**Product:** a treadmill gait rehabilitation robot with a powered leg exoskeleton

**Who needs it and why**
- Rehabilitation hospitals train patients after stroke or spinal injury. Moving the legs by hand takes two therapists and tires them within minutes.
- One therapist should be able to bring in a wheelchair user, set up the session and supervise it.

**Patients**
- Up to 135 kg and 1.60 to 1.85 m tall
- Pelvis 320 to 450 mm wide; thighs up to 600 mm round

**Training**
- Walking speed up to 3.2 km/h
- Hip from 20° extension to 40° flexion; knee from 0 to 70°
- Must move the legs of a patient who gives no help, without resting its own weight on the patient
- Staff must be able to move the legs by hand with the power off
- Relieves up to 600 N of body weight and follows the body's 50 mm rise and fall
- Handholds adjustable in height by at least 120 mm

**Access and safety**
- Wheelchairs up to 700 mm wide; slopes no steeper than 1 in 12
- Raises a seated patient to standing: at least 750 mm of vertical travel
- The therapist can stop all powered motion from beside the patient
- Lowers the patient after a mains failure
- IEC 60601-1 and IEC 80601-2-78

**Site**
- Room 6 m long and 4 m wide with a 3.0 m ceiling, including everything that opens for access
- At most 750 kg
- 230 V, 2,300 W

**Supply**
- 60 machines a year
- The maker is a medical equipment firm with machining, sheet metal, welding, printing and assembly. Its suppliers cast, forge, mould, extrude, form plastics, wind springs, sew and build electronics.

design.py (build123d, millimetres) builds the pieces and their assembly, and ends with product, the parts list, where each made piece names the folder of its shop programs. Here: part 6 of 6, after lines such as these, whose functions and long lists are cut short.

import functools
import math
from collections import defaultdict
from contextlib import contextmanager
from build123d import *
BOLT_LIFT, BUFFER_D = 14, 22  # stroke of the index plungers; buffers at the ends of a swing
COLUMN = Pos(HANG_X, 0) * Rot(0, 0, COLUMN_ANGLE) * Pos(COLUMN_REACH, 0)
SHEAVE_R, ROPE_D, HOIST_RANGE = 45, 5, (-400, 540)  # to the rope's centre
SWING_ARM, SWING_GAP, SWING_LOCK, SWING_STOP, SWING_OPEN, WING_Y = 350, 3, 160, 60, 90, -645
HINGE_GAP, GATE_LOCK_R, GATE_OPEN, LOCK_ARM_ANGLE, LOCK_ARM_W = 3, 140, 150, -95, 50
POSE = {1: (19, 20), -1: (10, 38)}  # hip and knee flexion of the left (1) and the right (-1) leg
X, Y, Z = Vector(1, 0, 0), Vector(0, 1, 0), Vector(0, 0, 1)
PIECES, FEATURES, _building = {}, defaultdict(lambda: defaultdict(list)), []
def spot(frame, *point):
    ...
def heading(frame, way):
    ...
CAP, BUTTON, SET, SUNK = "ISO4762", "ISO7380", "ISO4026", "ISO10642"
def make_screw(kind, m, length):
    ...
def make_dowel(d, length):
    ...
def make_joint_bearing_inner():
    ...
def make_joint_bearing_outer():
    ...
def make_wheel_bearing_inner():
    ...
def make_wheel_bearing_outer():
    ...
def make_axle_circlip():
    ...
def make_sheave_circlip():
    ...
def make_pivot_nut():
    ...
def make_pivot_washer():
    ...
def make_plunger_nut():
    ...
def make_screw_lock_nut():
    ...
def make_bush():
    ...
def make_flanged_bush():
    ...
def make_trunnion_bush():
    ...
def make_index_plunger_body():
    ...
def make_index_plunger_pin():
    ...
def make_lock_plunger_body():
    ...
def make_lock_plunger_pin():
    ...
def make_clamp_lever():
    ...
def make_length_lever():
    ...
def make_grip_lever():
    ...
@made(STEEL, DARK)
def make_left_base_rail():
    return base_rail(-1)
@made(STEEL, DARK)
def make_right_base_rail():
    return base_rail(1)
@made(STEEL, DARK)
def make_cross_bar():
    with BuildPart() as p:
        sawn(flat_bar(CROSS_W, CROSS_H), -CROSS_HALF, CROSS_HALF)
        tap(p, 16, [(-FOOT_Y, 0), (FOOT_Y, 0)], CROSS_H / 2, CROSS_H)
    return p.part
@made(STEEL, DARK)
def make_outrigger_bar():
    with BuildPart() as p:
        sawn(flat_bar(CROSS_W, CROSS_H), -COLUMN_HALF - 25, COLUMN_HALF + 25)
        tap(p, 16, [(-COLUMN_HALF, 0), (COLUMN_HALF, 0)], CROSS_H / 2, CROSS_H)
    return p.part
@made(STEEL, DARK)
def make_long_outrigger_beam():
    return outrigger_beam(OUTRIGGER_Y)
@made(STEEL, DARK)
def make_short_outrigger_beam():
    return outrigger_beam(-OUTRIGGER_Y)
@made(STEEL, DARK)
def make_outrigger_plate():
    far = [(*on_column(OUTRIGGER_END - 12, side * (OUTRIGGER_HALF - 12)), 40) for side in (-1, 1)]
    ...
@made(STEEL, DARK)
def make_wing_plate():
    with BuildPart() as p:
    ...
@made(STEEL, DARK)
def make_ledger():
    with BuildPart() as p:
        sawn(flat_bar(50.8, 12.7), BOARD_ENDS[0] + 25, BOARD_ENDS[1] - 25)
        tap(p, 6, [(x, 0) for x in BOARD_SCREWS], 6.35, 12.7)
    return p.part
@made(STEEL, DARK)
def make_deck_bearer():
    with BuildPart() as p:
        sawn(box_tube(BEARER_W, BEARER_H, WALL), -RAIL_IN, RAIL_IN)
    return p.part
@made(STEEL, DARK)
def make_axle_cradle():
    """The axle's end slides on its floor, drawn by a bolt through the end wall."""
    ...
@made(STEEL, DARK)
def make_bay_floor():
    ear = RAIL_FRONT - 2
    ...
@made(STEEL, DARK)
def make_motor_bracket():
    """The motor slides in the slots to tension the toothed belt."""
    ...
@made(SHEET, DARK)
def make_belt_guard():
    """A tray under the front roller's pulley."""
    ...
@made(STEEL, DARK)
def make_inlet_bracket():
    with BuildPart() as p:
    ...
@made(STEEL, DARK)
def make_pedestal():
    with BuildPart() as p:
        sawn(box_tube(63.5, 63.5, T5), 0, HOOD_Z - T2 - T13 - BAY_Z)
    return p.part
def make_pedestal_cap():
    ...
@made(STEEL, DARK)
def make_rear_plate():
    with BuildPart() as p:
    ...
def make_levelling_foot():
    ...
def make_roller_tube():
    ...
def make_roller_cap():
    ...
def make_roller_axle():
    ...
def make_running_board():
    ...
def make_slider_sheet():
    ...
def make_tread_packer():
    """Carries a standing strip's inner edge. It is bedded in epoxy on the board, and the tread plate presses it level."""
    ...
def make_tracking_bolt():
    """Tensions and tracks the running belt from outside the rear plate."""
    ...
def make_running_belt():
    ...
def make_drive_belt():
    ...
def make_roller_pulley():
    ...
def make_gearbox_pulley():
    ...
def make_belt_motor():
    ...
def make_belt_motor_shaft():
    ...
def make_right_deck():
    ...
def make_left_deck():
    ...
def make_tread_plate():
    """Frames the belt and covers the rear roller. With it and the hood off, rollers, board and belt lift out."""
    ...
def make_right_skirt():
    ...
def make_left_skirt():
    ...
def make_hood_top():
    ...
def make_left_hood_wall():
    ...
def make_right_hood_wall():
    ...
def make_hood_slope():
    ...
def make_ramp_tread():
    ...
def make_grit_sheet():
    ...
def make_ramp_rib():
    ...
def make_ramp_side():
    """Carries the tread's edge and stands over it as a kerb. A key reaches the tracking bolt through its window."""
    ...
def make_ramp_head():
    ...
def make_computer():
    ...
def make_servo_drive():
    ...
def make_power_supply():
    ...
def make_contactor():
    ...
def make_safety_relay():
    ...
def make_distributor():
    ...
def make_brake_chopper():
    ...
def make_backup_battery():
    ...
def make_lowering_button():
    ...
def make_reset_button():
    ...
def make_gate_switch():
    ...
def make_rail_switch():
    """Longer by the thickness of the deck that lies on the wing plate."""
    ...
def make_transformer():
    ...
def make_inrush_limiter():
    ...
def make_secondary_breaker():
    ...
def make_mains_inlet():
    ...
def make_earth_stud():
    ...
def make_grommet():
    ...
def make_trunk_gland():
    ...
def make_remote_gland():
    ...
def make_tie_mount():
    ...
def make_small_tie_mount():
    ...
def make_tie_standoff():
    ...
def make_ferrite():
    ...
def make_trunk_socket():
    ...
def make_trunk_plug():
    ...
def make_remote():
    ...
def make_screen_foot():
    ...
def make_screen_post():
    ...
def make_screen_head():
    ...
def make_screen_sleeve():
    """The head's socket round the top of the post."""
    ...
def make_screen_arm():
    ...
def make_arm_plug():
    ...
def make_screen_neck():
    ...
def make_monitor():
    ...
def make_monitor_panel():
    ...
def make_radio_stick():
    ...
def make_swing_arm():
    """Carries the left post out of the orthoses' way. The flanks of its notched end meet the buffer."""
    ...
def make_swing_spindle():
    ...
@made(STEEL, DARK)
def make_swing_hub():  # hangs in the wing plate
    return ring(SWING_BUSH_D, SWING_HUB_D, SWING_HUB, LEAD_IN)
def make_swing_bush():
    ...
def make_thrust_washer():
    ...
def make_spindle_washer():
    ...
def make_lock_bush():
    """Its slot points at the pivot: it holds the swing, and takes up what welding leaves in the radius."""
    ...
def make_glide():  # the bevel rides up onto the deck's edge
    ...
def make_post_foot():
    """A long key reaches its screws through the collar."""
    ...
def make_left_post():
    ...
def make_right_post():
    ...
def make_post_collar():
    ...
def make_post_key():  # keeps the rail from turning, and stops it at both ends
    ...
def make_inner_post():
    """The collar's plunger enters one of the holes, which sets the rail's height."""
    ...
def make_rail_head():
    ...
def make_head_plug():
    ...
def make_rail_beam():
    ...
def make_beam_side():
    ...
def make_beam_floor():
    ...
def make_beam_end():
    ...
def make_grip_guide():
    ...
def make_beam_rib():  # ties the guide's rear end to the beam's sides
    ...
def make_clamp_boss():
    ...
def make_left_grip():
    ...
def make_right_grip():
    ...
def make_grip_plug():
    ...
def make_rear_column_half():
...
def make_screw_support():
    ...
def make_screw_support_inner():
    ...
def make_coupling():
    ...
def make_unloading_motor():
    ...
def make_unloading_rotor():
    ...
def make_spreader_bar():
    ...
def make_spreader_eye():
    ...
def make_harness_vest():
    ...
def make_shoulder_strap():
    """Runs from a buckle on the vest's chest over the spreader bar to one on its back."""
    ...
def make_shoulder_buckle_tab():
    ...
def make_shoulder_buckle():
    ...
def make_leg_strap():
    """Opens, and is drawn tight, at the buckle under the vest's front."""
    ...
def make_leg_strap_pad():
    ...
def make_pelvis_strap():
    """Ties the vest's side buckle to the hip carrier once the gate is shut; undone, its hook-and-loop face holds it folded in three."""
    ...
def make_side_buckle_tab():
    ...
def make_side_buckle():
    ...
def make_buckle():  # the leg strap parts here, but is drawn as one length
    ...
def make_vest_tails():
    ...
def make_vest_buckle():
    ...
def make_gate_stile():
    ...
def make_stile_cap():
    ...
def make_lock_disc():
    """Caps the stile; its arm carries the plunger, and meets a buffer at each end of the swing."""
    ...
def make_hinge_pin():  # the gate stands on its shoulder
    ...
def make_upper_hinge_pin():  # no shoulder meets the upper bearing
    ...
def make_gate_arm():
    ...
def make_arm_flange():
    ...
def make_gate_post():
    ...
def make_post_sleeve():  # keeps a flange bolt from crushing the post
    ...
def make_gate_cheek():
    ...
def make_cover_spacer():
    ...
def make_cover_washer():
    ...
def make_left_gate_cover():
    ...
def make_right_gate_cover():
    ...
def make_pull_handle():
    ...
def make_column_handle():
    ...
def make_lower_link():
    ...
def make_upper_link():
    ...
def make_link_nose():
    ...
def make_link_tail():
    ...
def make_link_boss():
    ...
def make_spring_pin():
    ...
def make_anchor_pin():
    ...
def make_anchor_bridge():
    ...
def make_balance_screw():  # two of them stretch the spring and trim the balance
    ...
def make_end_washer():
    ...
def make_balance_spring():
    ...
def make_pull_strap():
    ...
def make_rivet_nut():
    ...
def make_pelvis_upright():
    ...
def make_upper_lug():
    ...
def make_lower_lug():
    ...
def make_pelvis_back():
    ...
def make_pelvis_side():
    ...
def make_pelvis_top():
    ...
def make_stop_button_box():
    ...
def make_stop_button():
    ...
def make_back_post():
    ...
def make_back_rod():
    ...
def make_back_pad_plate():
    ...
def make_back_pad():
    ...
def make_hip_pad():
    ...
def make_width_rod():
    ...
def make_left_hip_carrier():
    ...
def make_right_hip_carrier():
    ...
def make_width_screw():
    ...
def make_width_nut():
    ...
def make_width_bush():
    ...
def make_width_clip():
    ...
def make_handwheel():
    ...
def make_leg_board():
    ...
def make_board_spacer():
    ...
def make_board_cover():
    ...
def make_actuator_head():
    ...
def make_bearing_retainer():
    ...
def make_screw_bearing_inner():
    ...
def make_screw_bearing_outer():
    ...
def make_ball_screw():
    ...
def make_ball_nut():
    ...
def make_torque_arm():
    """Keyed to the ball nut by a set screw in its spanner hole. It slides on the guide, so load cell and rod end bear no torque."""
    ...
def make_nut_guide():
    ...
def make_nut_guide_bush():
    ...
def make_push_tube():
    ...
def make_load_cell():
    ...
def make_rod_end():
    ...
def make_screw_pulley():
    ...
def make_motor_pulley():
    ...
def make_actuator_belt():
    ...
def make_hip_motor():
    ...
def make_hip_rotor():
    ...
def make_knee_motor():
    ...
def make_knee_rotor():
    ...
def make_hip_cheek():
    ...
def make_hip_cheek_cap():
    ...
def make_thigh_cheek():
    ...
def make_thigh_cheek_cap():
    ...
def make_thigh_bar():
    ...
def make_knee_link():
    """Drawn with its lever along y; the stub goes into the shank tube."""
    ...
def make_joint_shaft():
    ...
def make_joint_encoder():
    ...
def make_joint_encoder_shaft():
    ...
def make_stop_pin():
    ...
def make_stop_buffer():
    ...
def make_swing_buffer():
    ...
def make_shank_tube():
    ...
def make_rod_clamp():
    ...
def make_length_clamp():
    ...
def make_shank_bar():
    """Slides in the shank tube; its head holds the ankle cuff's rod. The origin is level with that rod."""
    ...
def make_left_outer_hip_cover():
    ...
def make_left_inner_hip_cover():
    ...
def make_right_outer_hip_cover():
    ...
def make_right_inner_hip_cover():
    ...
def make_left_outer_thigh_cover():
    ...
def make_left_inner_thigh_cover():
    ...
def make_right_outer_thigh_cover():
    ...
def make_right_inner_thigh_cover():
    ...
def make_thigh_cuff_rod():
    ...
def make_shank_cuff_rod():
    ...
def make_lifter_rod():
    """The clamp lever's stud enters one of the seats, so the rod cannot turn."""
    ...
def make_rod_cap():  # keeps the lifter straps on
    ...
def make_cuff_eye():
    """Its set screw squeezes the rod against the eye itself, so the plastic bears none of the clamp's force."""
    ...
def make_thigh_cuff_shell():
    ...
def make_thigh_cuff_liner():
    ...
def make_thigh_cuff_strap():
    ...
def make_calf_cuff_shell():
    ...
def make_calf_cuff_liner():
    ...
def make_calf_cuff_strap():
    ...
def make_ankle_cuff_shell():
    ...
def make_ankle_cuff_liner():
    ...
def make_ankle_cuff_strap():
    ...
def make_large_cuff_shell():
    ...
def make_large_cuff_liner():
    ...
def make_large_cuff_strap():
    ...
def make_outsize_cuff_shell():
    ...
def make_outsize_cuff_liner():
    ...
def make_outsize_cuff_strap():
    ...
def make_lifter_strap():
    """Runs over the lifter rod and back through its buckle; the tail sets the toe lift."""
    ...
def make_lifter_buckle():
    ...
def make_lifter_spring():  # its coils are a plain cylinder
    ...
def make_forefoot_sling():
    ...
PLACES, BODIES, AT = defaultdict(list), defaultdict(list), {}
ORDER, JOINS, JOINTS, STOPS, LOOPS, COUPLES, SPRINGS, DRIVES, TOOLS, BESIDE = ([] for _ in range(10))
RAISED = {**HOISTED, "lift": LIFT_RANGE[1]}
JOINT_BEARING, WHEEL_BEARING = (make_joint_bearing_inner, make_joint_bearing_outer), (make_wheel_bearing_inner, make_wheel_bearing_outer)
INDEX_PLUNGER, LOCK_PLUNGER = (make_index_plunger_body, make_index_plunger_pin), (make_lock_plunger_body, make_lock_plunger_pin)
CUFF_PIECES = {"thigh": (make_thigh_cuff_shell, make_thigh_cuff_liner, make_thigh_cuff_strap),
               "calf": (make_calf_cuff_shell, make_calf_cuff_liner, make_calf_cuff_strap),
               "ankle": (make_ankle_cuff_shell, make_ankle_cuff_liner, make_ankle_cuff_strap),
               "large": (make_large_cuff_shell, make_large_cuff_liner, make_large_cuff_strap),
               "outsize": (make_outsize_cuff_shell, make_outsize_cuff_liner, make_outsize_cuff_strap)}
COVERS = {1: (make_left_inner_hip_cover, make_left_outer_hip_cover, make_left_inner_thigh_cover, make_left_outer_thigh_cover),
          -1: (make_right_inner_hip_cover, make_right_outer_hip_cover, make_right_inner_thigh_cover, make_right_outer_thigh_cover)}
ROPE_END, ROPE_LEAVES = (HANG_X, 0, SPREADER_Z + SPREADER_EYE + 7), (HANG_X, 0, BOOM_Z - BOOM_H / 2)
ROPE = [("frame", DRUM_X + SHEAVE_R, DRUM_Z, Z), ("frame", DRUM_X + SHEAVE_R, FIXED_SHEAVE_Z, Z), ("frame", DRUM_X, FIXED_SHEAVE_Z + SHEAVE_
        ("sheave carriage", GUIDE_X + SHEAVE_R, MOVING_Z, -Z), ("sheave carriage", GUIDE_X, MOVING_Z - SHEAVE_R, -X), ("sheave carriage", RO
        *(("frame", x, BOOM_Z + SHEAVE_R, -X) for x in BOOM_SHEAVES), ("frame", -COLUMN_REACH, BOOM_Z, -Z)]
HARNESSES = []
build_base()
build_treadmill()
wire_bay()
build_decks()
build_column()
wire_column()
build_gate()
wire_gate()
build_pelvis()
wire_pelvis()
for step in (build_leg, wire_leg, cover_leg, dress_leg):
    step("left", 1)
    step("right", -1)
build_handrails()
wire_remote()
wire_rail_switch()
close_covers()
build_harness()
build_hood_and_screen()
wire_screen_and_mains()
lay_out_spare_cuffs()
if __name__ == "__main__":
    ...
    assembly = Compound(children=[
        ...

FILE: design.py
        *[place * make_pedestal_cap() for place in PLACES["Pedestal cap"]],  # Pedestal cap
        *[place * make_swing_bush() for place in PLACES["Swing bush"]],  # Swing bush
        *[place * make_levelling_foot() for place in PLACES["Levelling foot"]],  # Levelling foot
        *[place * make_gearbox_pulley() for place in PLACES["Gearbox pulley"]],  # Gearbox pulley
        *[place * make_belt_motor() for place in PLACES["Belt motor"]],  # Belt motor
        *[place * make_belt_motor_shaft() for place in PLACES["Belt motor shaft"]],  # Belt motor shaft
        *[place * make_screw(CAP, 8, 20) for place in PLACES["Cap screw M8x20"]],  # Cap screw M8x20
        *[place * make_screw(SET, 6, 10) for place in PLACES["Set screw M6x10"]],  # Set screw M6x10
        *[place * make_roller_tube() for place in PLACES["Roller tube"]],  # Roller tube
        *[place * make_roller_cap() for place in PLACES["Roller cap"]],  # Roller cap
        *[place * make_roller_axle() for place in PLACES["Roller axle"]],  # Roller axle
        *[place * make_wheel_bearing_inner() for place in PLACES["Wheel bearing inner"]],  # Wheel bearing inner
        *[place * make_wheel_bearing_outer() for place in PLACES["Wheel bearing outer"]],  # Wheel bearing outer
        *[place * make_axle_circlip() for place in PLACES["Axle circlip"]],  # Axle circlip
        *[place * make_roller_pulley() for place in PLACES["Roller pulley"]],  # Roller pulley
        *[place * make_screw(CAP, 6, 25) for place in PLACES["Cap screw M6x25"]],  # Cap screw M6x25
        *[place * make_screw(CAP, 8, 60) for place in PLACES["Cap screw M8x60"]],  # Cap screw M8x60
        *[place * make_tracking_bolt() for place in PLACES["Tracking bolt"]],  # Tracking bolt
        *[place * make_running_board() for place in PLACES["Running board"]],  # Running board
        *[place * make_slider_sheet() for place in PLACES["Slider sheet"]],  # Slider sheet
        *[place * make_screw(BUTTON, 6, 30) for place in PLACES["Button screw M6x30"]],  # Button screw M6x30
        *[place * make_running_belt() for place in PLACES["Running belt"]],  # Running belt
        *[place * make_drive_belt() for place in PLACES["Drive belt"]],  # Drive belt
        *[place * make_transformer() for place in PLACES["Transformer"]],  # Transformer
        *[place * make_inrush_limiter() for place in PLACES["Inrush limiter"]],  # Inrush limiter
        *[place * make_secondary_breaker() for place in PLACES["Secondary breaker"]],  # Secondary breaker
        *[place * make_screw(CAP, 8, 30) for place in PLACES["Cap screw M8x30"]],  # Cap screw M8x30
        *[place * make_computer() for place in PLACES["Computer"]],  # Computer
        *[place * make_screw(CAP, 4, 10) for place in PLACES["Cap screw M4x10"]],  # Cap screw M4x10
        *[place * make_servo_drive() for place in PLACES["Servo drive"]],  # Servo drive
        *[place * make_earth_stud() for place in PLACES["Earth stud"]],  # Earth stud
        *[place * make_mains_inlet() for place in PLACES["Mains inlet"]],  # Mains inlet
        *[place * make_screw(CAP, 3, 6) for place in PLACES["Cap screw M3x6"]],  # Cap screw M3x6
        *[place * make_left_deck() for place in PLACES["Left deck"]],  # Left deck
        *[place * make_left_skirt() for place in PLACES["Left skirt"]],  # Left skirt
        *[place * make_screw(SUNK, 5, 12) for place in PLACES["Countersunk screw M5x12"]],  # Countersunk screw M5x12
        *[place * make_right_deck() for place in PLACES["Right deck"]],  # Right deck
        *[place * make_right_skirt() for place in PLACES["Right skirt"]],  # Right skirt
        *[place * make_tread_plate() for place in PLACES["Tread plate"]],  # Tread plate
        *[place * make_tread_packer() for place in PLACES["Tread packer"]],  # Tread packer
        *[place * make_ramp_rib() for place in PLACES["Ramp rib"]],  # Ramp rib
        *[place * make_ramp_head() for place in PLACES["Ramp head"]],  # Ramp head
        *[place * make_ramp_tread() for place in PLACES["Ramp tread"]],  # Ramp tread
        *[place * make_ramp_side() for place in PLACES["Ramp side"]],  # Ramp side
        *[place * make_grit_sheet() for place in PLACES["Grit sheet"]],  # Grit sheet
        *[place * make_screw(CAP, 6, 12) for place in PLACES["Cap screw M6x12"]],  # Cap screw M6x12
        *[place * make_column_foot() for place in PLACES["Column foot"]],  # Column foot
        *[place * make_rear_column_half() for place in PLACES["Rear column half"]],  # Rear column half
        *[place * make_front_column_half() for place in PLACES["Front column half"]],  # Front column half
        *[place * make_column_frame() for place in PLACES["Column frame"]],  # Column frame
        *[place * make_column_top() for place in PLACES["Column top"]],  # Column top
        *[place * make_boom() for place in PLACES["Boom"]],  # Boom
        *[place * make_lower_hinge_lug() for place in PLACES["Lower hinge lug"]],  # Lower hinge lug
        *[place * make_upper_hinge_lug() for place in PLACES["Upper hinge lug"]],  # Upper hinge lug
        *[place * make_screw(CAP, 12, 35) for place in PLACES["Cap screw M12x35"]],  # Cap screw M12x35
        *[place * make_sheave() for place in PLACES["Sheave"]],  # Sheave
        *[place * make_sheave_circlip() for place in PLACES["Sheave circlip"]],  # Sheave circlip
        *[place * make_sheave_spacer() for place in PLACES["Sheave spacer"]],  # Sheave spacer
        *[place * make_pivot_pin() for place in PLACES["Pivot pin"]],  # Pivot pin
        *[place * make_pivot_washer() for place in PLACES["Pivot washer"]],  # Pivot washer
        *[place * make_pivot_nut() for place in PLACES["Pivot nut"]],  # Pivot nut
        *[place * make_stop_pin() for place in PLACES["Stop pin"]],  # Stop pin
        *[place * make_boom_plug() for place in PLACES["Boom plug"]],  # Boom plug
        *[place * make_rope_bush() for place in PLACES["Rope bush"]],  # Rope bush
        *[place * make_unit_plate() for place in PLACES["Unit plate"]],  # Unit plate
        *[place * make_lower_shelf() for place in PLACES["Lower shelf"]],  # Lower shelf
        *[place * make_upper_shelf() for place in PLACES["Upper shelf"]],  # Upper shelf
        *[place * make_motor_shelf() for place in PLACES["Motor shelf"]],  # Motor shelf
        *[place * make_sheave_lug() for place in PLACES["Sheave lug"]],  # Sheave lug
        *[place * make_winch_bracket() for place in PLACES["Winch bracket"]],  # Winch bracket
        *[place * make_winch_motor() for place in PLACES["Winch motor"]],  # Winch motor
        *[place * make_winch_shaft() for place in PLACES["Winch shaft"]],  # Winch shaft
        *[place * make_screw(BUTTON, 8, 20) for place in PLACES["Button screw M8x20"]],  # Button screw M8x20
        *[place * make_drum() for place in PLACES["Drum"]],  # Drum
        *[place * make_rope_bollard() for place in PLACES["Rope bollard"]],  # Rope bollard
        *[place * make_screw(CAP, 8, 25) for place in PLACES["Cap screw M8x25"]],  # Cap screw M8x25
        *[place * make_rope_load_pin() for place in PLACES["Rope load pin"]],  # Rope load pin
        *[place * make_pin_keeper() for place in PLACES["Pin keeper"]],  # Pin keeper
        *[place * make_screw(CAP, 5, 10) for place in PLACES["Cap screw M5x10"]],  # Cap screw M5x10
        *[place * make_sheave_carriage() for place in PLACES["Sheave carriage"]],  # Sheave carriage
        *[place * make_ball_bushing() for place in PLACES["Ball bushing"]],  # Ball bushing
        *[place * make_stop_sleeve() for place in PLACES["Stop sleeve"]],  # Stop sleeve
        *[place * make_sheave_yoke() for place in PLACES["Sheave yoke"]],  # Sheave yoke
        *[place * make_screw(CAP, 5, 30) for place in PLACES["Cap screw M5x30"]],  # Cap screw M5x30
        *[place * make_unloading_spring() for place in PLACES["Unloading spring"]],  # Unloading spring
        *[place * make_drive_carriage() for place in PLACES["Drive carriage"]],  # Drive carriage
        *[place * make_unloading_nut() for place in PLACES["Unloading nut"]],  # Unloading nut
        *[place * make_screw(CAP, 5, 20) for place in PLACES["Cap screw M5x20"]],  # Cap screw M5x20
        *[place * make_shaft_collar() for place in PLACES["Shaft collar"]],  # Shaft collar
        *[place * make_guide_rod() for place in PLACES["Guide rod"]],  # Guide rod
        *[place * make_screw(SET, 6, 20) for place in PLACES["Set screw M6x20"]],  # Set screw M6x20
        *[place * make_unloading_screw() for place in PLACES["Unloading screw"]],  # Unloading screw
        *[place * make_screw_support() for place in PLACES["Screw support"]],  # Screw support
        *[place * make_screw_support_inner() for place in PLACES["Screw support inner"]],  # Screw support inner
        *[place * make_screw(CAP, 4, 20) for place in PLACES["Cap screw M4x20"]],  # Cap screw M4x20
        *[place * make_end_washer() for place in PLACES["End washer"]],  # End washer
        *[place * make_screw(BUTTON, 6, 10) for place in PLACES["Button screw M6x10"]],  # Button screw M6x10
        *[place * make_coupling() for place in PLACES["Coupling"]],  # Coupling
        *[place * make_unloading_motor() for place in PLACES["Unloading motor"]],  # Unloading motor
        *[place * make_unloading_rotor() for place in PLACES["Unloading rotor"]],  # Unloading rotor
        *[place * make_screw(CAP, 5, 16) for place in PLACES["Cap screw M5x16"]],  # Cap screw M5x16
        *[place * make_screw(SET, 5, 8) for place in PLACES["Set screw M5x8"]],  # Set screw M5x8
        *[place * make_power_supply() for place in PLACES["Power supply"]],  # Power supply
        *[place * make_contactor() for place in PLACES["Contactor"]],  # Contactor
        *[place * make_safety_relay() for place in PLACES["Safety relay"]],  # Safety relay
        *[place * make_distributor() for place in PLACES["Distributor"]],  # Distributor
        *[place * make_brake_chopper() for place in PLACES["Brake chopper"]],  # Brake chopper
        *[place * make_backup_battery() for place in PLACES["Backup battery"]],  # Backup battery
        *[place * make_screw(BUTTON, 8, 16) for place in PLACES["Button screw M8x16"]],  # Button screw M8x16
        *[place * make_trunk_gland() for place in PLACES["Trunk gland"]],  # Trunk gland
        *[place * make_remote_gland() for place in PLACES["Remote gland"]],  # Remote gland
        *[place * make_lowering_button() for place in PLACES["Lowering button"]],  # Lowering button
        *[place * make_reset_button() for place in PLACES["Reset button"]],  # Reset button
        *[place * make_tie_mount() for place in PLACES["Tie mount"]],  # Tie mount
        *[place * make_lock_bush() for place in PLACES["Lock bush"]],  # Lock bush
        *[place * make_gate_stile() for place in PLACES["Gate stile"]],  # Gate stile
        *[place * make_stile_cap() for place in PLACES["Stile cap"]],  # Stile cap
        *[place * make_lock_disc() for place in PLACES["Lock disc"]],  # Lock disc
        *[place * make_gate_arm() for place in PLACES["Gate arm"]],  # Gate arm
        *[place * make_arm_flange() for place in PLACES["Arm flange"]],  # Arm flange
        *[place * make_joint_bearing_inner() for place in PLACES["Joint bearing inner"]],  # Joint bearing inner
        *[place * make_joint_bearing_outer() for place in PLACES["Joint bearing outer"]],  # Joint bearing outer
        *[place * make_hinge_pin() for place in PLACES["Hinge pin"]],  # Hinge pin
        *[place * make_upper_hinge_pin() for place in PLACES["Upper hinge pin"]],  # Upper hinge pin
        *[place * make_dowel(16, 45) for place in PLACES["Dowel 16x45"]],  # Dowel 16x45
        *[place * make_swing_buffer() for place in PLACES["Swing buffer"]],  # Swing buffer
        *[place * make_lock_plunger_body() for place in PLACES["Lock plunger body"]],  # Lock plunger body
        *[place * make_lock_plunger_pin() for place in PLACES["Lock plunger pin"]],  # Lock plunger pin
        *[place * make_switch_plate() for place in PLACES["Switch plate"]],  # Switch plate
        *[place * make_gate_switch() for place in PLACES["Gate switch"]],  # Gate switch
        *[place * make_gate_post() for place in PLACES["Gate post"]],  # Gate post
        *[place * make_post_sleeve() for place in PLACES["Post sleeve"]],  # Post sleeve
        *[place * make_gate_cheek() for place in PLACES["Gate cheek"]],  # Gate cheek
        *[place * make_anchor_bridge() for place in PLACES["Anchor bridge"]],  # Anchor bridge
        *[place * make_lower_link() for place in PLACES["Lower link"]],  # Lower link
        *[place * make_link_boss() for place in PLACES["Link boss"]],  # Link boss
        *[place * make_flanged_bush() for place in PLACES["Flanged bush"]],  # Flanged bush
        *[place * make_upper_link() for place in PLACES["Upper link"]],  # Upper link
        *[place * make_link_nose() for place in PLACES["Link nose"]],  # Link nose
        *[place * make_link_tail() for place in PLACES["Link tail"]],  # Link tail
        *[place * make_balance_spring() for place in PLACES["Balance spring"]],  # Balance spring
        *[place * make_spring_pin() for place in PLACES["Spring pin"]],  # Spring pin
        *[place * make_anchor_pin() for place in PLACES["Anchor pin"]],  # Anchor pin
        *[place * make_balance_screw() for place in PLACES["Balance screw"]],  # Balance screw
        *[place * make_cover_spacer() for place in PLACES["Cover spacer"]],  # Cover spacer
        *[place * make_plunger_nut() for place in PLACES["Plunger nut"]],  # Plunger nut
        *[place * make_index_plunger_body() for place in PLACES["Index plunger body"]],  # Index plunger body
        *[place * make_index_plunger_pin() for place in PLACES["Index plunger pin"]],  # Index plunger pin
        *[place * make_right_gate_cover() for place in PLACES["Right gate cover"]],  # Right gate cover
        *[place * make_cover_washer() for place in PLACES["Cover washer"]],  # Cover washer
        *[place * make_screw(BUTTON, 6, 12) for place in PLACES["Button screw M6x12"]],  # Button screw M6x12
        *[place * make_screw(CAP, 10, 80) for place in PLACES["Cap screw M10x80"]],  # Cap screw M10x80
        *[place * make_pelvis_upright() for place in PLACES["Pelvis upright"]],  # Pelvis upright
        *[place * make_upper_lug() for place in PLACES["Upper lug"]],  # Upper lug
        *[place * make_lower_lug() for place in PLACES["Lower lug"]],  # Lower lug
        *[place * make_trunk_socket() for place in PLACES["Trunk socket"]],  # Trunk socket
        *[place * make_pelvis_back() for place in PLACES["Pelvis back"]],  # Pelvis back
        *[place * make_pelvis_side() for place in PLACES["Pelvis side"]],  # Pelvis side
        *[place * make_bush() for place in PLACES["Bush"]],  # Bush
        *[place * make_width_bush() for place in PLACES["Width bush"]],  # Width bush
        *[place * make_screw(BUTTON, 6, 20) for place in PLACES["Button screw M6x20"]],  # Button screw M6x20
        *[place * make_pelvis_top() for place in PLACES["Pelvis top"]],  # Pelvis top
        *[place * make_back_post() for place in PLACES["Back post"]],  # Back post
        *[place * make_stop_button_box() for place in PLACES["Stop button box"]],  # Stop button box
        *[place * make_stop_button() for place in PLACES["Stop button"]],  # Stop button
        *[place * make_width_screw() for place in PLACES["Width screw"]],  # Width screw
        *[place * make_width_clip() for place in PLACES["Width clip"]],  # Width clip
        *[place * make_width_nut() for place in PLACES["Width nut"]],  # Width nut
        *[place * make_board_spacer() for place in PLACES["Board spacer"]],  # Board spacer
        *[place * make_leg_board() for place in PLACES["Leg board"]],  # Leg board
        *[place * make_trunk_plug() for place in PLACES["Trunk plug"]],  # Trunk plug
        *[place * make_back_rod() for place in PLACES["Back rod"]],  # Back rod
        *[place * make_back_pad_plate() for place in PLACES["Back pad plate"]],  # Back pad plate
        *[place * make_back_pad() for place in PLACES["Back pad"]],  # Back pad
        *[place * make_clamp_lever() for place in PLACES["Clamp lever"]],  # Clamp lever
        *[place * make_ferrite() for place in PLACES["Ferrite"]],  # Ferrite
        *[place * make_hip_cheek() for place in PLACES["Hip cheek"]],  # Hip cheek
        *[place * make_stop_buffer() for place in PLACES["Stop buffer"]],  # Stop buffer
        *[place * make_dowel(8, 16) for place in PLACES["Dowel 8x16"]],  # Dowel 8x16
        *[place * make_thigh_cheek() for place in PLACES["Thigh cheek"]],  # Thigh cheek
        *[place * make_dowel(8, 24) for place in PLACES["Dowel 8x24"]],  # Dowel 8x24
        *[place * make_knee_link() for place in PLACES["Knee link"]],  # Knee link
        *[place * make_joint_shaft() for place in PLACES["Joint shaft"]],  # Joint shaft
        *[place * make_actuator_head() for place in PLACES["Actuator head"]],  # Actuator head
        *[place * make_trunnion_bush() for place in PLACES["Trunnion bush"]],  # Trunnion bush
        *[place * make_screw_bearing_inner() for place in PLACES["Screw bearing inner"]],  # Screw bearing inner
        *[place * make_screw_bearing_outer() for place in PLACES["Screw bearing outer"]],  # Screw bearing outer
        *[place * make_bearing_retainer() for place in PLACES["Bearing retainer"]],  # Bearing retainer
        *[place * make_knee_motor() for place in PLACES["Knee motor"]],  # Knee motor
        *[place * make_knee_rotor() for place in PLACES["Knee rotor"]],  # Knee rotor
        *[place * make_screw(CAP, 4, 14) for place in PLACES["Cap screw M4x14"]],  # Cap screw M4x14
        *[place * make_ball_screw() for place in PLACES["Ball screw"]],  # Ball screw
        *[place * make_ball_nut() for place in PLACES["Ball nut"]],  # Ball nut
        *[place * make_nut_guide() for place in PLACES["Nut guide"]],  # Nut guide
        *[place * make_torque_arm() for place in PLACES["Torque arm"]],  # Torque arm
        *[place * make_nut_guide_bush() for place in PLACES["Nut guide bush"]],  # Nut guide bush
        *[place * make_screw(SET, 4, 8) for place in PLACES["Set screw M4x8"]],  # Set screw M4x8
        *[place * make_screw_pulley() for place in PLACES["Screw pulley"]],  # Screw pulley
        *[place * make_screw_lock_nut() for place in PLACES["Screw lock nut"]],  # Screw lock nut
        *[place * make_screw(SET, 4, 5) for place in PLACES["Set screw M4x5"]],  # Set screw M4x5
        *[place * make_motor_pulley() for place in PLACES["Motor pulley"]],  # Motor pulley
        *[place * make_actuator_belt() for place in PLACES["Actuator belt"]],  # Actuator belt
        *[place * make_push_tube() for place in PLACES["Push tube"]],  # Push tube
        *[place * make_load_cell() for place in PLACES["Load cell"]],  # Load cell
        *[place * make_rod_end() for place in PLACES["Rod end"]],  # Rod end
        *[place * make_thigh_bar() for place in PLACES["Thigh bar"]],  # Thigh bar
        *[place * make_hip_motor() for place in PLACES["Hip motor"]],  # Hip motor
        *[place * make_hip_rotor() for place in PLACES["Hip rotor"]],  # Hip rotor
        *[place * make_thigh_cheek_cap() for place in PLACES["Thigh cheek cap"]],  # Thigh cheek cap
        *[place * make_joint_encoder() for place in PLACES["Joint encoder"]],  # Joint encoder
        *[place * make_joint_encoder_shaft() for place in PLACES["Joint encoder shaft"]],  # Joint encoder shaft
        *[place * make_screw(CAP, 5, 25) for place in PLACES["Cap screw M5x25"]],  # Cap screw M5x25
        *[place * make_length_lever() for place in PLACES["Length lever"]],  # Length lever
        *[place * make_left_hip_carrier() for place in PLACES["Left hip carrier"]],  # Left hip carrier
        *[place * make_hip_cheek_cap() for place in PLACES["Hip cheek cap"]],  # Hip cheek cap
        *[place * make_width_rod() for place in PLACES["Width rod"]],  # Width rod
        *[place * make_pelvis_strap() for place in PLACES["Pelvis strap"]],  # Pelvis strap
        *[place * make_screw(BUTTON, 6, 16) for place in PLACES["Button screw M6x16"]],  # Button screw M6x16

        *[place * make_shank_tube() for place in PLACES["Shank tube"]],  # Shank tube
        *[place * make_rod_clamp() for place in PLACES["Rod clamp"]],  # Rod clamp
        *[place * make_length_clamp() for place in PLACES["Length clamp"]],  # Length clamp
        *[place * make_shank_bar() for place in PLACES["Shank bar"]],  # Shank bar
        *[place * make_screw(CAP, 6, 16) for place in PLACES["Cap screw M6x16"]],  # Cap screw M6x16
        *[place * make_screw(CAP, 4, 35) for place in PLACES["Cap screw M4x35"]],  # Cap screw M4x35
        *[place * make_right_hip_carrier() for place in PLACES["Right hip carrier"]],  # Right hip carrier
        *[place * make_tie_standoff() for place in PLACES["Tie standoff"]],  # Tie standoff
        *[place * make_small_tie_mount() for place in PLACES["Small tie mount"]],  # Small tie mount
        *[place * make_left_inner_hip_cover() for place in PLACES["Left inner hip cover"]],  # Left inner hip cover
        *[place * make_hip_pad() for place in PLACES["Hip pad"]],  # Hip pad
        *[place * make_left_outer_hip_cover() for place in PLACES["Left outer hip cover"]],  # Left outer hip cover
        *[place * make_left_inner_thigh_cover() for place in PLACES["Left inner thigh cover"]],  # Left inner thigh cover
        *[place * make_left_outer_thigh_cover() for place in PLACES["Left outer thigh cover"]],  # Left outer thigh cover
        *[place * make_right_inner_hip_cover() for place in PLACES["Right inner hip cover"]],  # Right inner hip cover
        *[place * make_right_outer_hip_cover() for place in PLACES["Right outer hip cover"]],  # Right outer hip cover
        *[place * make_right_inner_thigh_cover() for place in PLACES["Right inner thigh cover"]],  # Right inner thigh cover
        *[place * make_right_outer_thigh_cover() for place in PLACES["Right outer thigh cover"]],  # Right outer thigh cover
        *[place * make_thigh_cuff_rod() for place in PLACES["Thigh cuff rod"]],  # Thigh cuff rod
        *[place * make_thigh_cuff_shell() for place in PLACES["Thigh cuff shell"]],  # Thigh cuff shell
        *[place * make_cuff_eye() for place in PLACES["Cuff eye"]],  # Cuff eye
        *[place * make_thigh_cuff_liner() for place in PLACES["Thigh cuff liner"]],  # Thigh cuff liner
        *[place * make_thigh_cuff_strap() for place in PLACES["Thigh cuff strap"]],  # Thigh cuff strap
        *[place * make_shank_cuff_rod() for place in PLACES["Shank cuff rod"]],  # Shank cuff rod
        *[place * make_calf_cuff_shell() for place in PLACES["Calf cuff shell"]],  # Calf cuff shell
        *[place * make_calf_cuff_liner() for place in PLACES["Calf cuff liner"]],  # Calf cuff liner
        *[place * make_calf_cuff_strap() for place in PLACES["Calf cuff strap"]],  # Calf cuff strap
        *[place * make_ankle_cuff_shell() for place in PLACES["Ankle cuff shell"]],  # Ankle cuff shell
        *[place * make_ankle_cuff_liner() for place in PLACES["Ankle cuff liner"]],  # Ankle cuff liner
        *[place * make_ankle_cuff_strap() for place in PLACES["Ankle cuff strap"]],  # Ankle cuff strap
        *[place * make_lifter_rod() for place in PLACES["Lifter rod"]],  # Lifter rod
        *[place * make_lifter_spring() for place in PLACES["Lifter spring"]],  # Lifter spring
        *[place * make_forefoot_sling() for place in PLACES["Forefoot sling"]],  # Forefoot sling
        *[place * make_lifter_strap() for place in PLACES["Lifter strap"]],  # Lifter strap
        *[place * make_lifter_buckle() for place in PLACES["Lifter buckle"]],  # Lifter buckle
        *[place * make_screw(BUTTON, 4, 6) for place in PLACES["Button screw M4x6"]],  # Button screw M4x6
        *[place * make_rod_cap() for place in PLACES["Rod cap"]],  # Rod cap
        *[place * make_post_foot() for place in PLACES["Post foot"]],  # Post foot
        *[place * make_screw(CAP, 8, 70) for place in PLACES["Cap screw M8x70"]],  # Cap screw M8x70
        *[place * make_right_post() for place in PLACES["Right post"]],  # Right post
        *[place * make_post_collar() for place in PLACES["Post collar"]],  # Post collar
        *[place * make_inner_post() for place in PLACES["Inner post"]],  # Inner post
        *[place * make_post_key() for place in PLACES["Post key"]],  # Post key
        *[place * make_grip_guide() for place in PLACES["Grip guide"]],  # Grip guide
        *[place * make_clamp_boss() for place in PLACES["Clamp boss"]],  # Clamp boss
        *[place * make_beam_end() for place in PLACES["Beam end"]],  # Beam end
        *[place * make_rail_beam() for place in PLACES["Rail beam"]],  # Rail beam
        *[place * make_beam_rib() for place in PLACES["Beam rib"]],  # Beam rib
        *[place * make_beam_side() for place in PLACES["Beam side"]],  # Beam side
        *[place * make_beam_floor() for place in PLACES["Beam floor"]],  # Beam floor
        *[place * make_rail_head() for place in PLACES["Rail head"]],  # Rail head
        *[place * make_head_plug() for place in PLACES["Head plug"]],  # Head plug
        *[place * make_right_grip() for place in PLACES["Right grip"]],  # Right grip
        *[place * make_grip_plug() for place in PLACES["Grip plug"]],  # Grip plug
        *[place * make_grip_lever() for place in PLACES["Grip lever"]],  # Grip lever
        *[place * make_screw(SET, 8, 8) for place in PLACES["Set screw M8x8"]],  # Set screw M8x8
        *[place * make_remote() for place in PLACES["Remote"]],  # Remote
        *[place * make_thrust_washer() for place in PLACES["Thrust washer"]],  # Thrust washer
        *[place * make_swing_arm() for place in PLACES["Swing arm"]],  # Swing arm
        *[place * make_swing_spindle() for place in PLACES["Swing spindle"]],  # Swing spindle
        *[place * make_glide() for place in PLACES["Glide"]],  # Glide
        *[place * make_spindle_washer() for place in PLACES["Spindle washer"]],  # Spindle washer
        *[place * make_screw(CAP, 10, 20) for place in PLACES["Cap screw M10x20"]],  # Cap screw M10x20
        *[place * make_rail_switch() for place in PLACES["Rail switch"]],  # Rail switch
        *[place * make_left_post() for place in PLACES["Left post"]],  # Left post
        *[place * make_left_grip() for place in PLACES["Left grip"]],  # Left grip
        *[place * make_handwheel() for place in PLACES["Handwheel"]],  # Handwheel
        *[place * make_board_cover() for place in PLACES["Board cover"]],  # Board cover
        *[place * make_left_gate_cover() for place in PLACES["Left gate cover"]],  # Left gate cover
        *[place * make_pull_handle() for place in PLACES["Pull handle"]],  # Pull handle
        *[place * make_rivet_nut() for place in PLACES["Rivet nut"]],  # Rivet nut
        *[place * make_pull_strap() for place in PLACES["Pull strap"]],  # Pull strap
        *[place * make_column_panel() for place in PLACES["Column panel"]],  # Column panel
        *[place * make_column_handle() for place in PLACES["Column handle"]],  # Column handle
        *[place * make_screw(BUTTON, 5, 10) for place in PLACES["Button screw M5x10"]],  # Button screw M5x10
        *[place * make_spreader_bar() for place in PLACES["Spreader bar"]],  # Spreader bar
        *[place * make_spreader_eye() for place in PLACES["Spreader eye"]],  # Spreader eye
        *[place * make_buckle() for place in PLACES["Buckle"]],  # Buckle
        *[place * make_shoulder_buckle_tab() for place in PLACES["Shoulder buckle tab"]],  # Shoulder buckle tab
        *[place * make_shoulder_buckle() for place in PLACES["Shoulder buckle"]],  # Shoulder buckle
        *[place * make_shoulder_strap() for place in PLACES["Shoulder strap"]],  # Shoulder strap
        *[place * make_harness_vest() for place in PLACES["Harness vest"]],  # Harness vest
        *[place * make_leg_strap() for place in PLACES["Leg strap"]],  # Leg strap
        *[place * make_leg_strap_pad() for place in PLACES["Leg strap pad"]],  # Leg strap pad
        *[place * make_side_buckle_tab() for place in PLACES["Side buckle tab"]],  # Side buckle tab
        *[place * make_side_buckle() for place in PLACES["Side buckle"]],  # Side buckle
        *[place * make_vest_tails() for place in PLACES["Vest tails"]],  # Vest tails
        *[place * make_vest_buckle() for place in PLACES["Vest buckle"]],  # Vest buckle
        *[place * make_hood_top() for place in PLACES["Hood top"]],  # Hood top
        *[place * make_left_hood_wall() for place in PLACES["Left hood wall"]],  # Left hood wall
        *[place * make_right_hood_wall() for place in PLACES["Right hood wall"]],  # Right hood wall
        *[place * make_hood_slope() for place in PLACES["Hood slope"]],  # Hood slope
        *[place * make_grommet() for place in PLACES["Grommet"]],  # Grommet
        *[place * make_screen_foot() for place in PLACES["Screen foot"]],  # Screen foot
        *[place * make_screen_post() for place in PLACES["Screen post"]],  # Screen post
        *[place * make_screen_sleeve() for place in PLACES["Screen sleeve"]],  # Screen sleeve
        *[place * make_screen_head() for place in PLACES["Screen head"]],  # Screen head
        *[place * make_screen_arm() for place in PLACES["Screen arm"]],  # Screen arm
        *[place * make_screen_neck() for place in PLACES["Screen neck"]],  # Screen neck
        *[place * make_arm_plug() for place in PLACES["Arm plug"]],  # Arm plug
        *[place * make_monitor() for place in PLACES["Monitor"]],  # Monitor
        *[place * make_monitor_panel() for place in PLACES["Monitor panel"]],  # Monitor panel
        *[place * make_radio_stick() for place in PLACES["Radio stick"]],  # Radio stick
        *[place * make_screw(BUTTON, 6, 35) for place in PLACES["Button screw M6x35"]],  # Button screw M6x35
        *[place * make_large_cuff_shell() for place in PLACES["Large cuff shell"]],  # Large cuff shell
        *[place * make_large_cuff_liner() for place in PLACES["Large cuff liner"]],  # Large cuff liner
        *[place * make_large_cuff_strap() for place in PLACES["Large cuff strap"]],  # Large cuff strap
        *[place * make_outsize_cuff_shell() for place in PLACES["Outsize cuff shell"]],  # Outsize cuff shell
        *[place * make_outsize_cuff_liner() for place in PLACES["Outsize cuff liner"]],  # Outsize cuff liner
        *[place * make_outsize_cuff_strap() for place in PLACES["Outsize cuff strap"]],  # Outsize cuff strap
    ])

    def stride(left, right, lift, turns):
        """One phase of the gait: hip and knee flexion of each leg, the pelvis' rise, and the belt's roller."""
        legs = {f"{side} {name}": angle - now for side, out, pose in (("left", 1, left), ("right", -1, right)) for name, angle, now in zip(("hip", "knee"), pose, POSE[out])}
        return {"move": {**legs, "lift": lift, "unloading": -4 * lift, "spring travel": -4 * lift, "winch": -11 * lift, "belt": 300 * turns}, "seconds": 0.5, "steady": True}

    GAIT = [(2, 5), (-14, 30), (18, 60), (28, 6)]  # mid stance, push-off, swing, heel strike
    product = {
        "name": "Treadmill gait rehabilitation robot with leg exoskeleton",
        "yearly": 60,

        "pieces": PIECES,
        "bodies": BODIES,
        # Screws in metal are set with medium thread lock, but not the earthing screws, the settings, or those of the ABS gate covers.
        # Wrapped bushes are oversize until pressed in, and plastic plugs and the glide grip by ribs; all are drawn smooth and as fitted
        "joins": JOINS,  # welds are MIG, and TIG on sheet and stainless steel; the skirts are stitch welded
        "joints": JOINTS,
        "stops": STOPS,
        "loops": LOOPS,
        "couples": COUPLES,  # bought toothed belts and pulleys are drawn at their pitch lines
        "springs": SPRINGS,
        "drives": DRIVES,
        "tools": TOOLS,
        # Supply rails:
        #   230 V 10 A  first inlet, 12 A breaker, inrush limiter, isolating transformer (10.9 A), two-pole 10 A breaker: belt servo drive (2 A walking, 7 A at most) and 24 V supply (3 A walking, 7 A at most)
        #   230 V 0.3 A second inlet: computer, which the therapist works by the touch screen, over its USB lead
        #   24 V logic, 5 A from the supply, fused 3 x 2 A: safety relay and contactor coils, leg boards' logic, load pin, gate and rail switches, remote, screen, battery charger
        #   24 V drives, up to 57 A from the supply through two contactors in series: two leg boards (25 A fuses), hoist, unloading motor and brake chopper (20 A fuses)
        #   24 V backup, 8 A from the battery, fused 10 A: the hoist's lowering input alone
        # Earth: frame (from each inlet) and column by their own leads, hood and column panel by their own serrated screws. Gate, pelvis, legs and screen carry 24 V only.
        # Belt motor and its encoder: servo drive, by the belt motor cables. Hoist and unloading motors, with their brakes, end switches and encoders: their own drives, by the column cables.
        # Hip motors (11 A, 31 A peak, 20 A fuse), knee motors (6 A, 21 A peak, 15 A fuse), motor encoders, joint encoders and load cells: that leg's board, by the leg loom.
        # Rope load pin, gate and rail switches and the remote's hoist keys: distributor, then CAN. The chopper burns what the drives feed back.
        # Stop buttons on pelvis unit and remote: in series in both channels of the safety relay, which drops both contactors and the belt drive's enable; the brakes then close.
        # The reset button starts the relay again only through both mirror contacts. The lowering button lets the patient down from the battery while it is held, with or without mains.
        "harnesses": HARNESSES,
        "cables": [{"d": ROPE_D, "finish": "grey fabric", "through": [[body, spot(COLUMN, x, 0, z), heading(COLUMN, way)] for body, x, z, way in ROPE] + [["frame", ROPE_LEAVES, -Z], ["spreader", ROPE_END, -Z]]}],
        "order": ORDER,
        "beside": BESIDE,  # the cuffs for larger legs
        "show": [{"move": {"winch": -110, "lift": 10}, "seconds": 0.7},
                 *(stride(GAIT[k % 4], GAIT[(k + 2) % 4], 4 - 2 * (k % 2), k + 1) for k in range(8)),
                 {"move": {**RAISED, "unloading": 0, "spring travel": 0, "gate lock": BOLT_LIFT, "handrail lock": BOLT_LIFT}, "seconds": 0.7},
                 {"move": {"left handrail": SWING_OPEN}, "seconds": 0.6}, {"move": {"gate": GATE_OPEN}, "seconds": 1.2}],
        "carries": [{"on": ["Spreader bar-1"], "newtons": 1325}, {"on": ["Running board-1"], "newtons": 1325}],  # a patient of 135 kg
        "spec": {"grams": 600000, "volts": 230, "watts": 2300},
    }
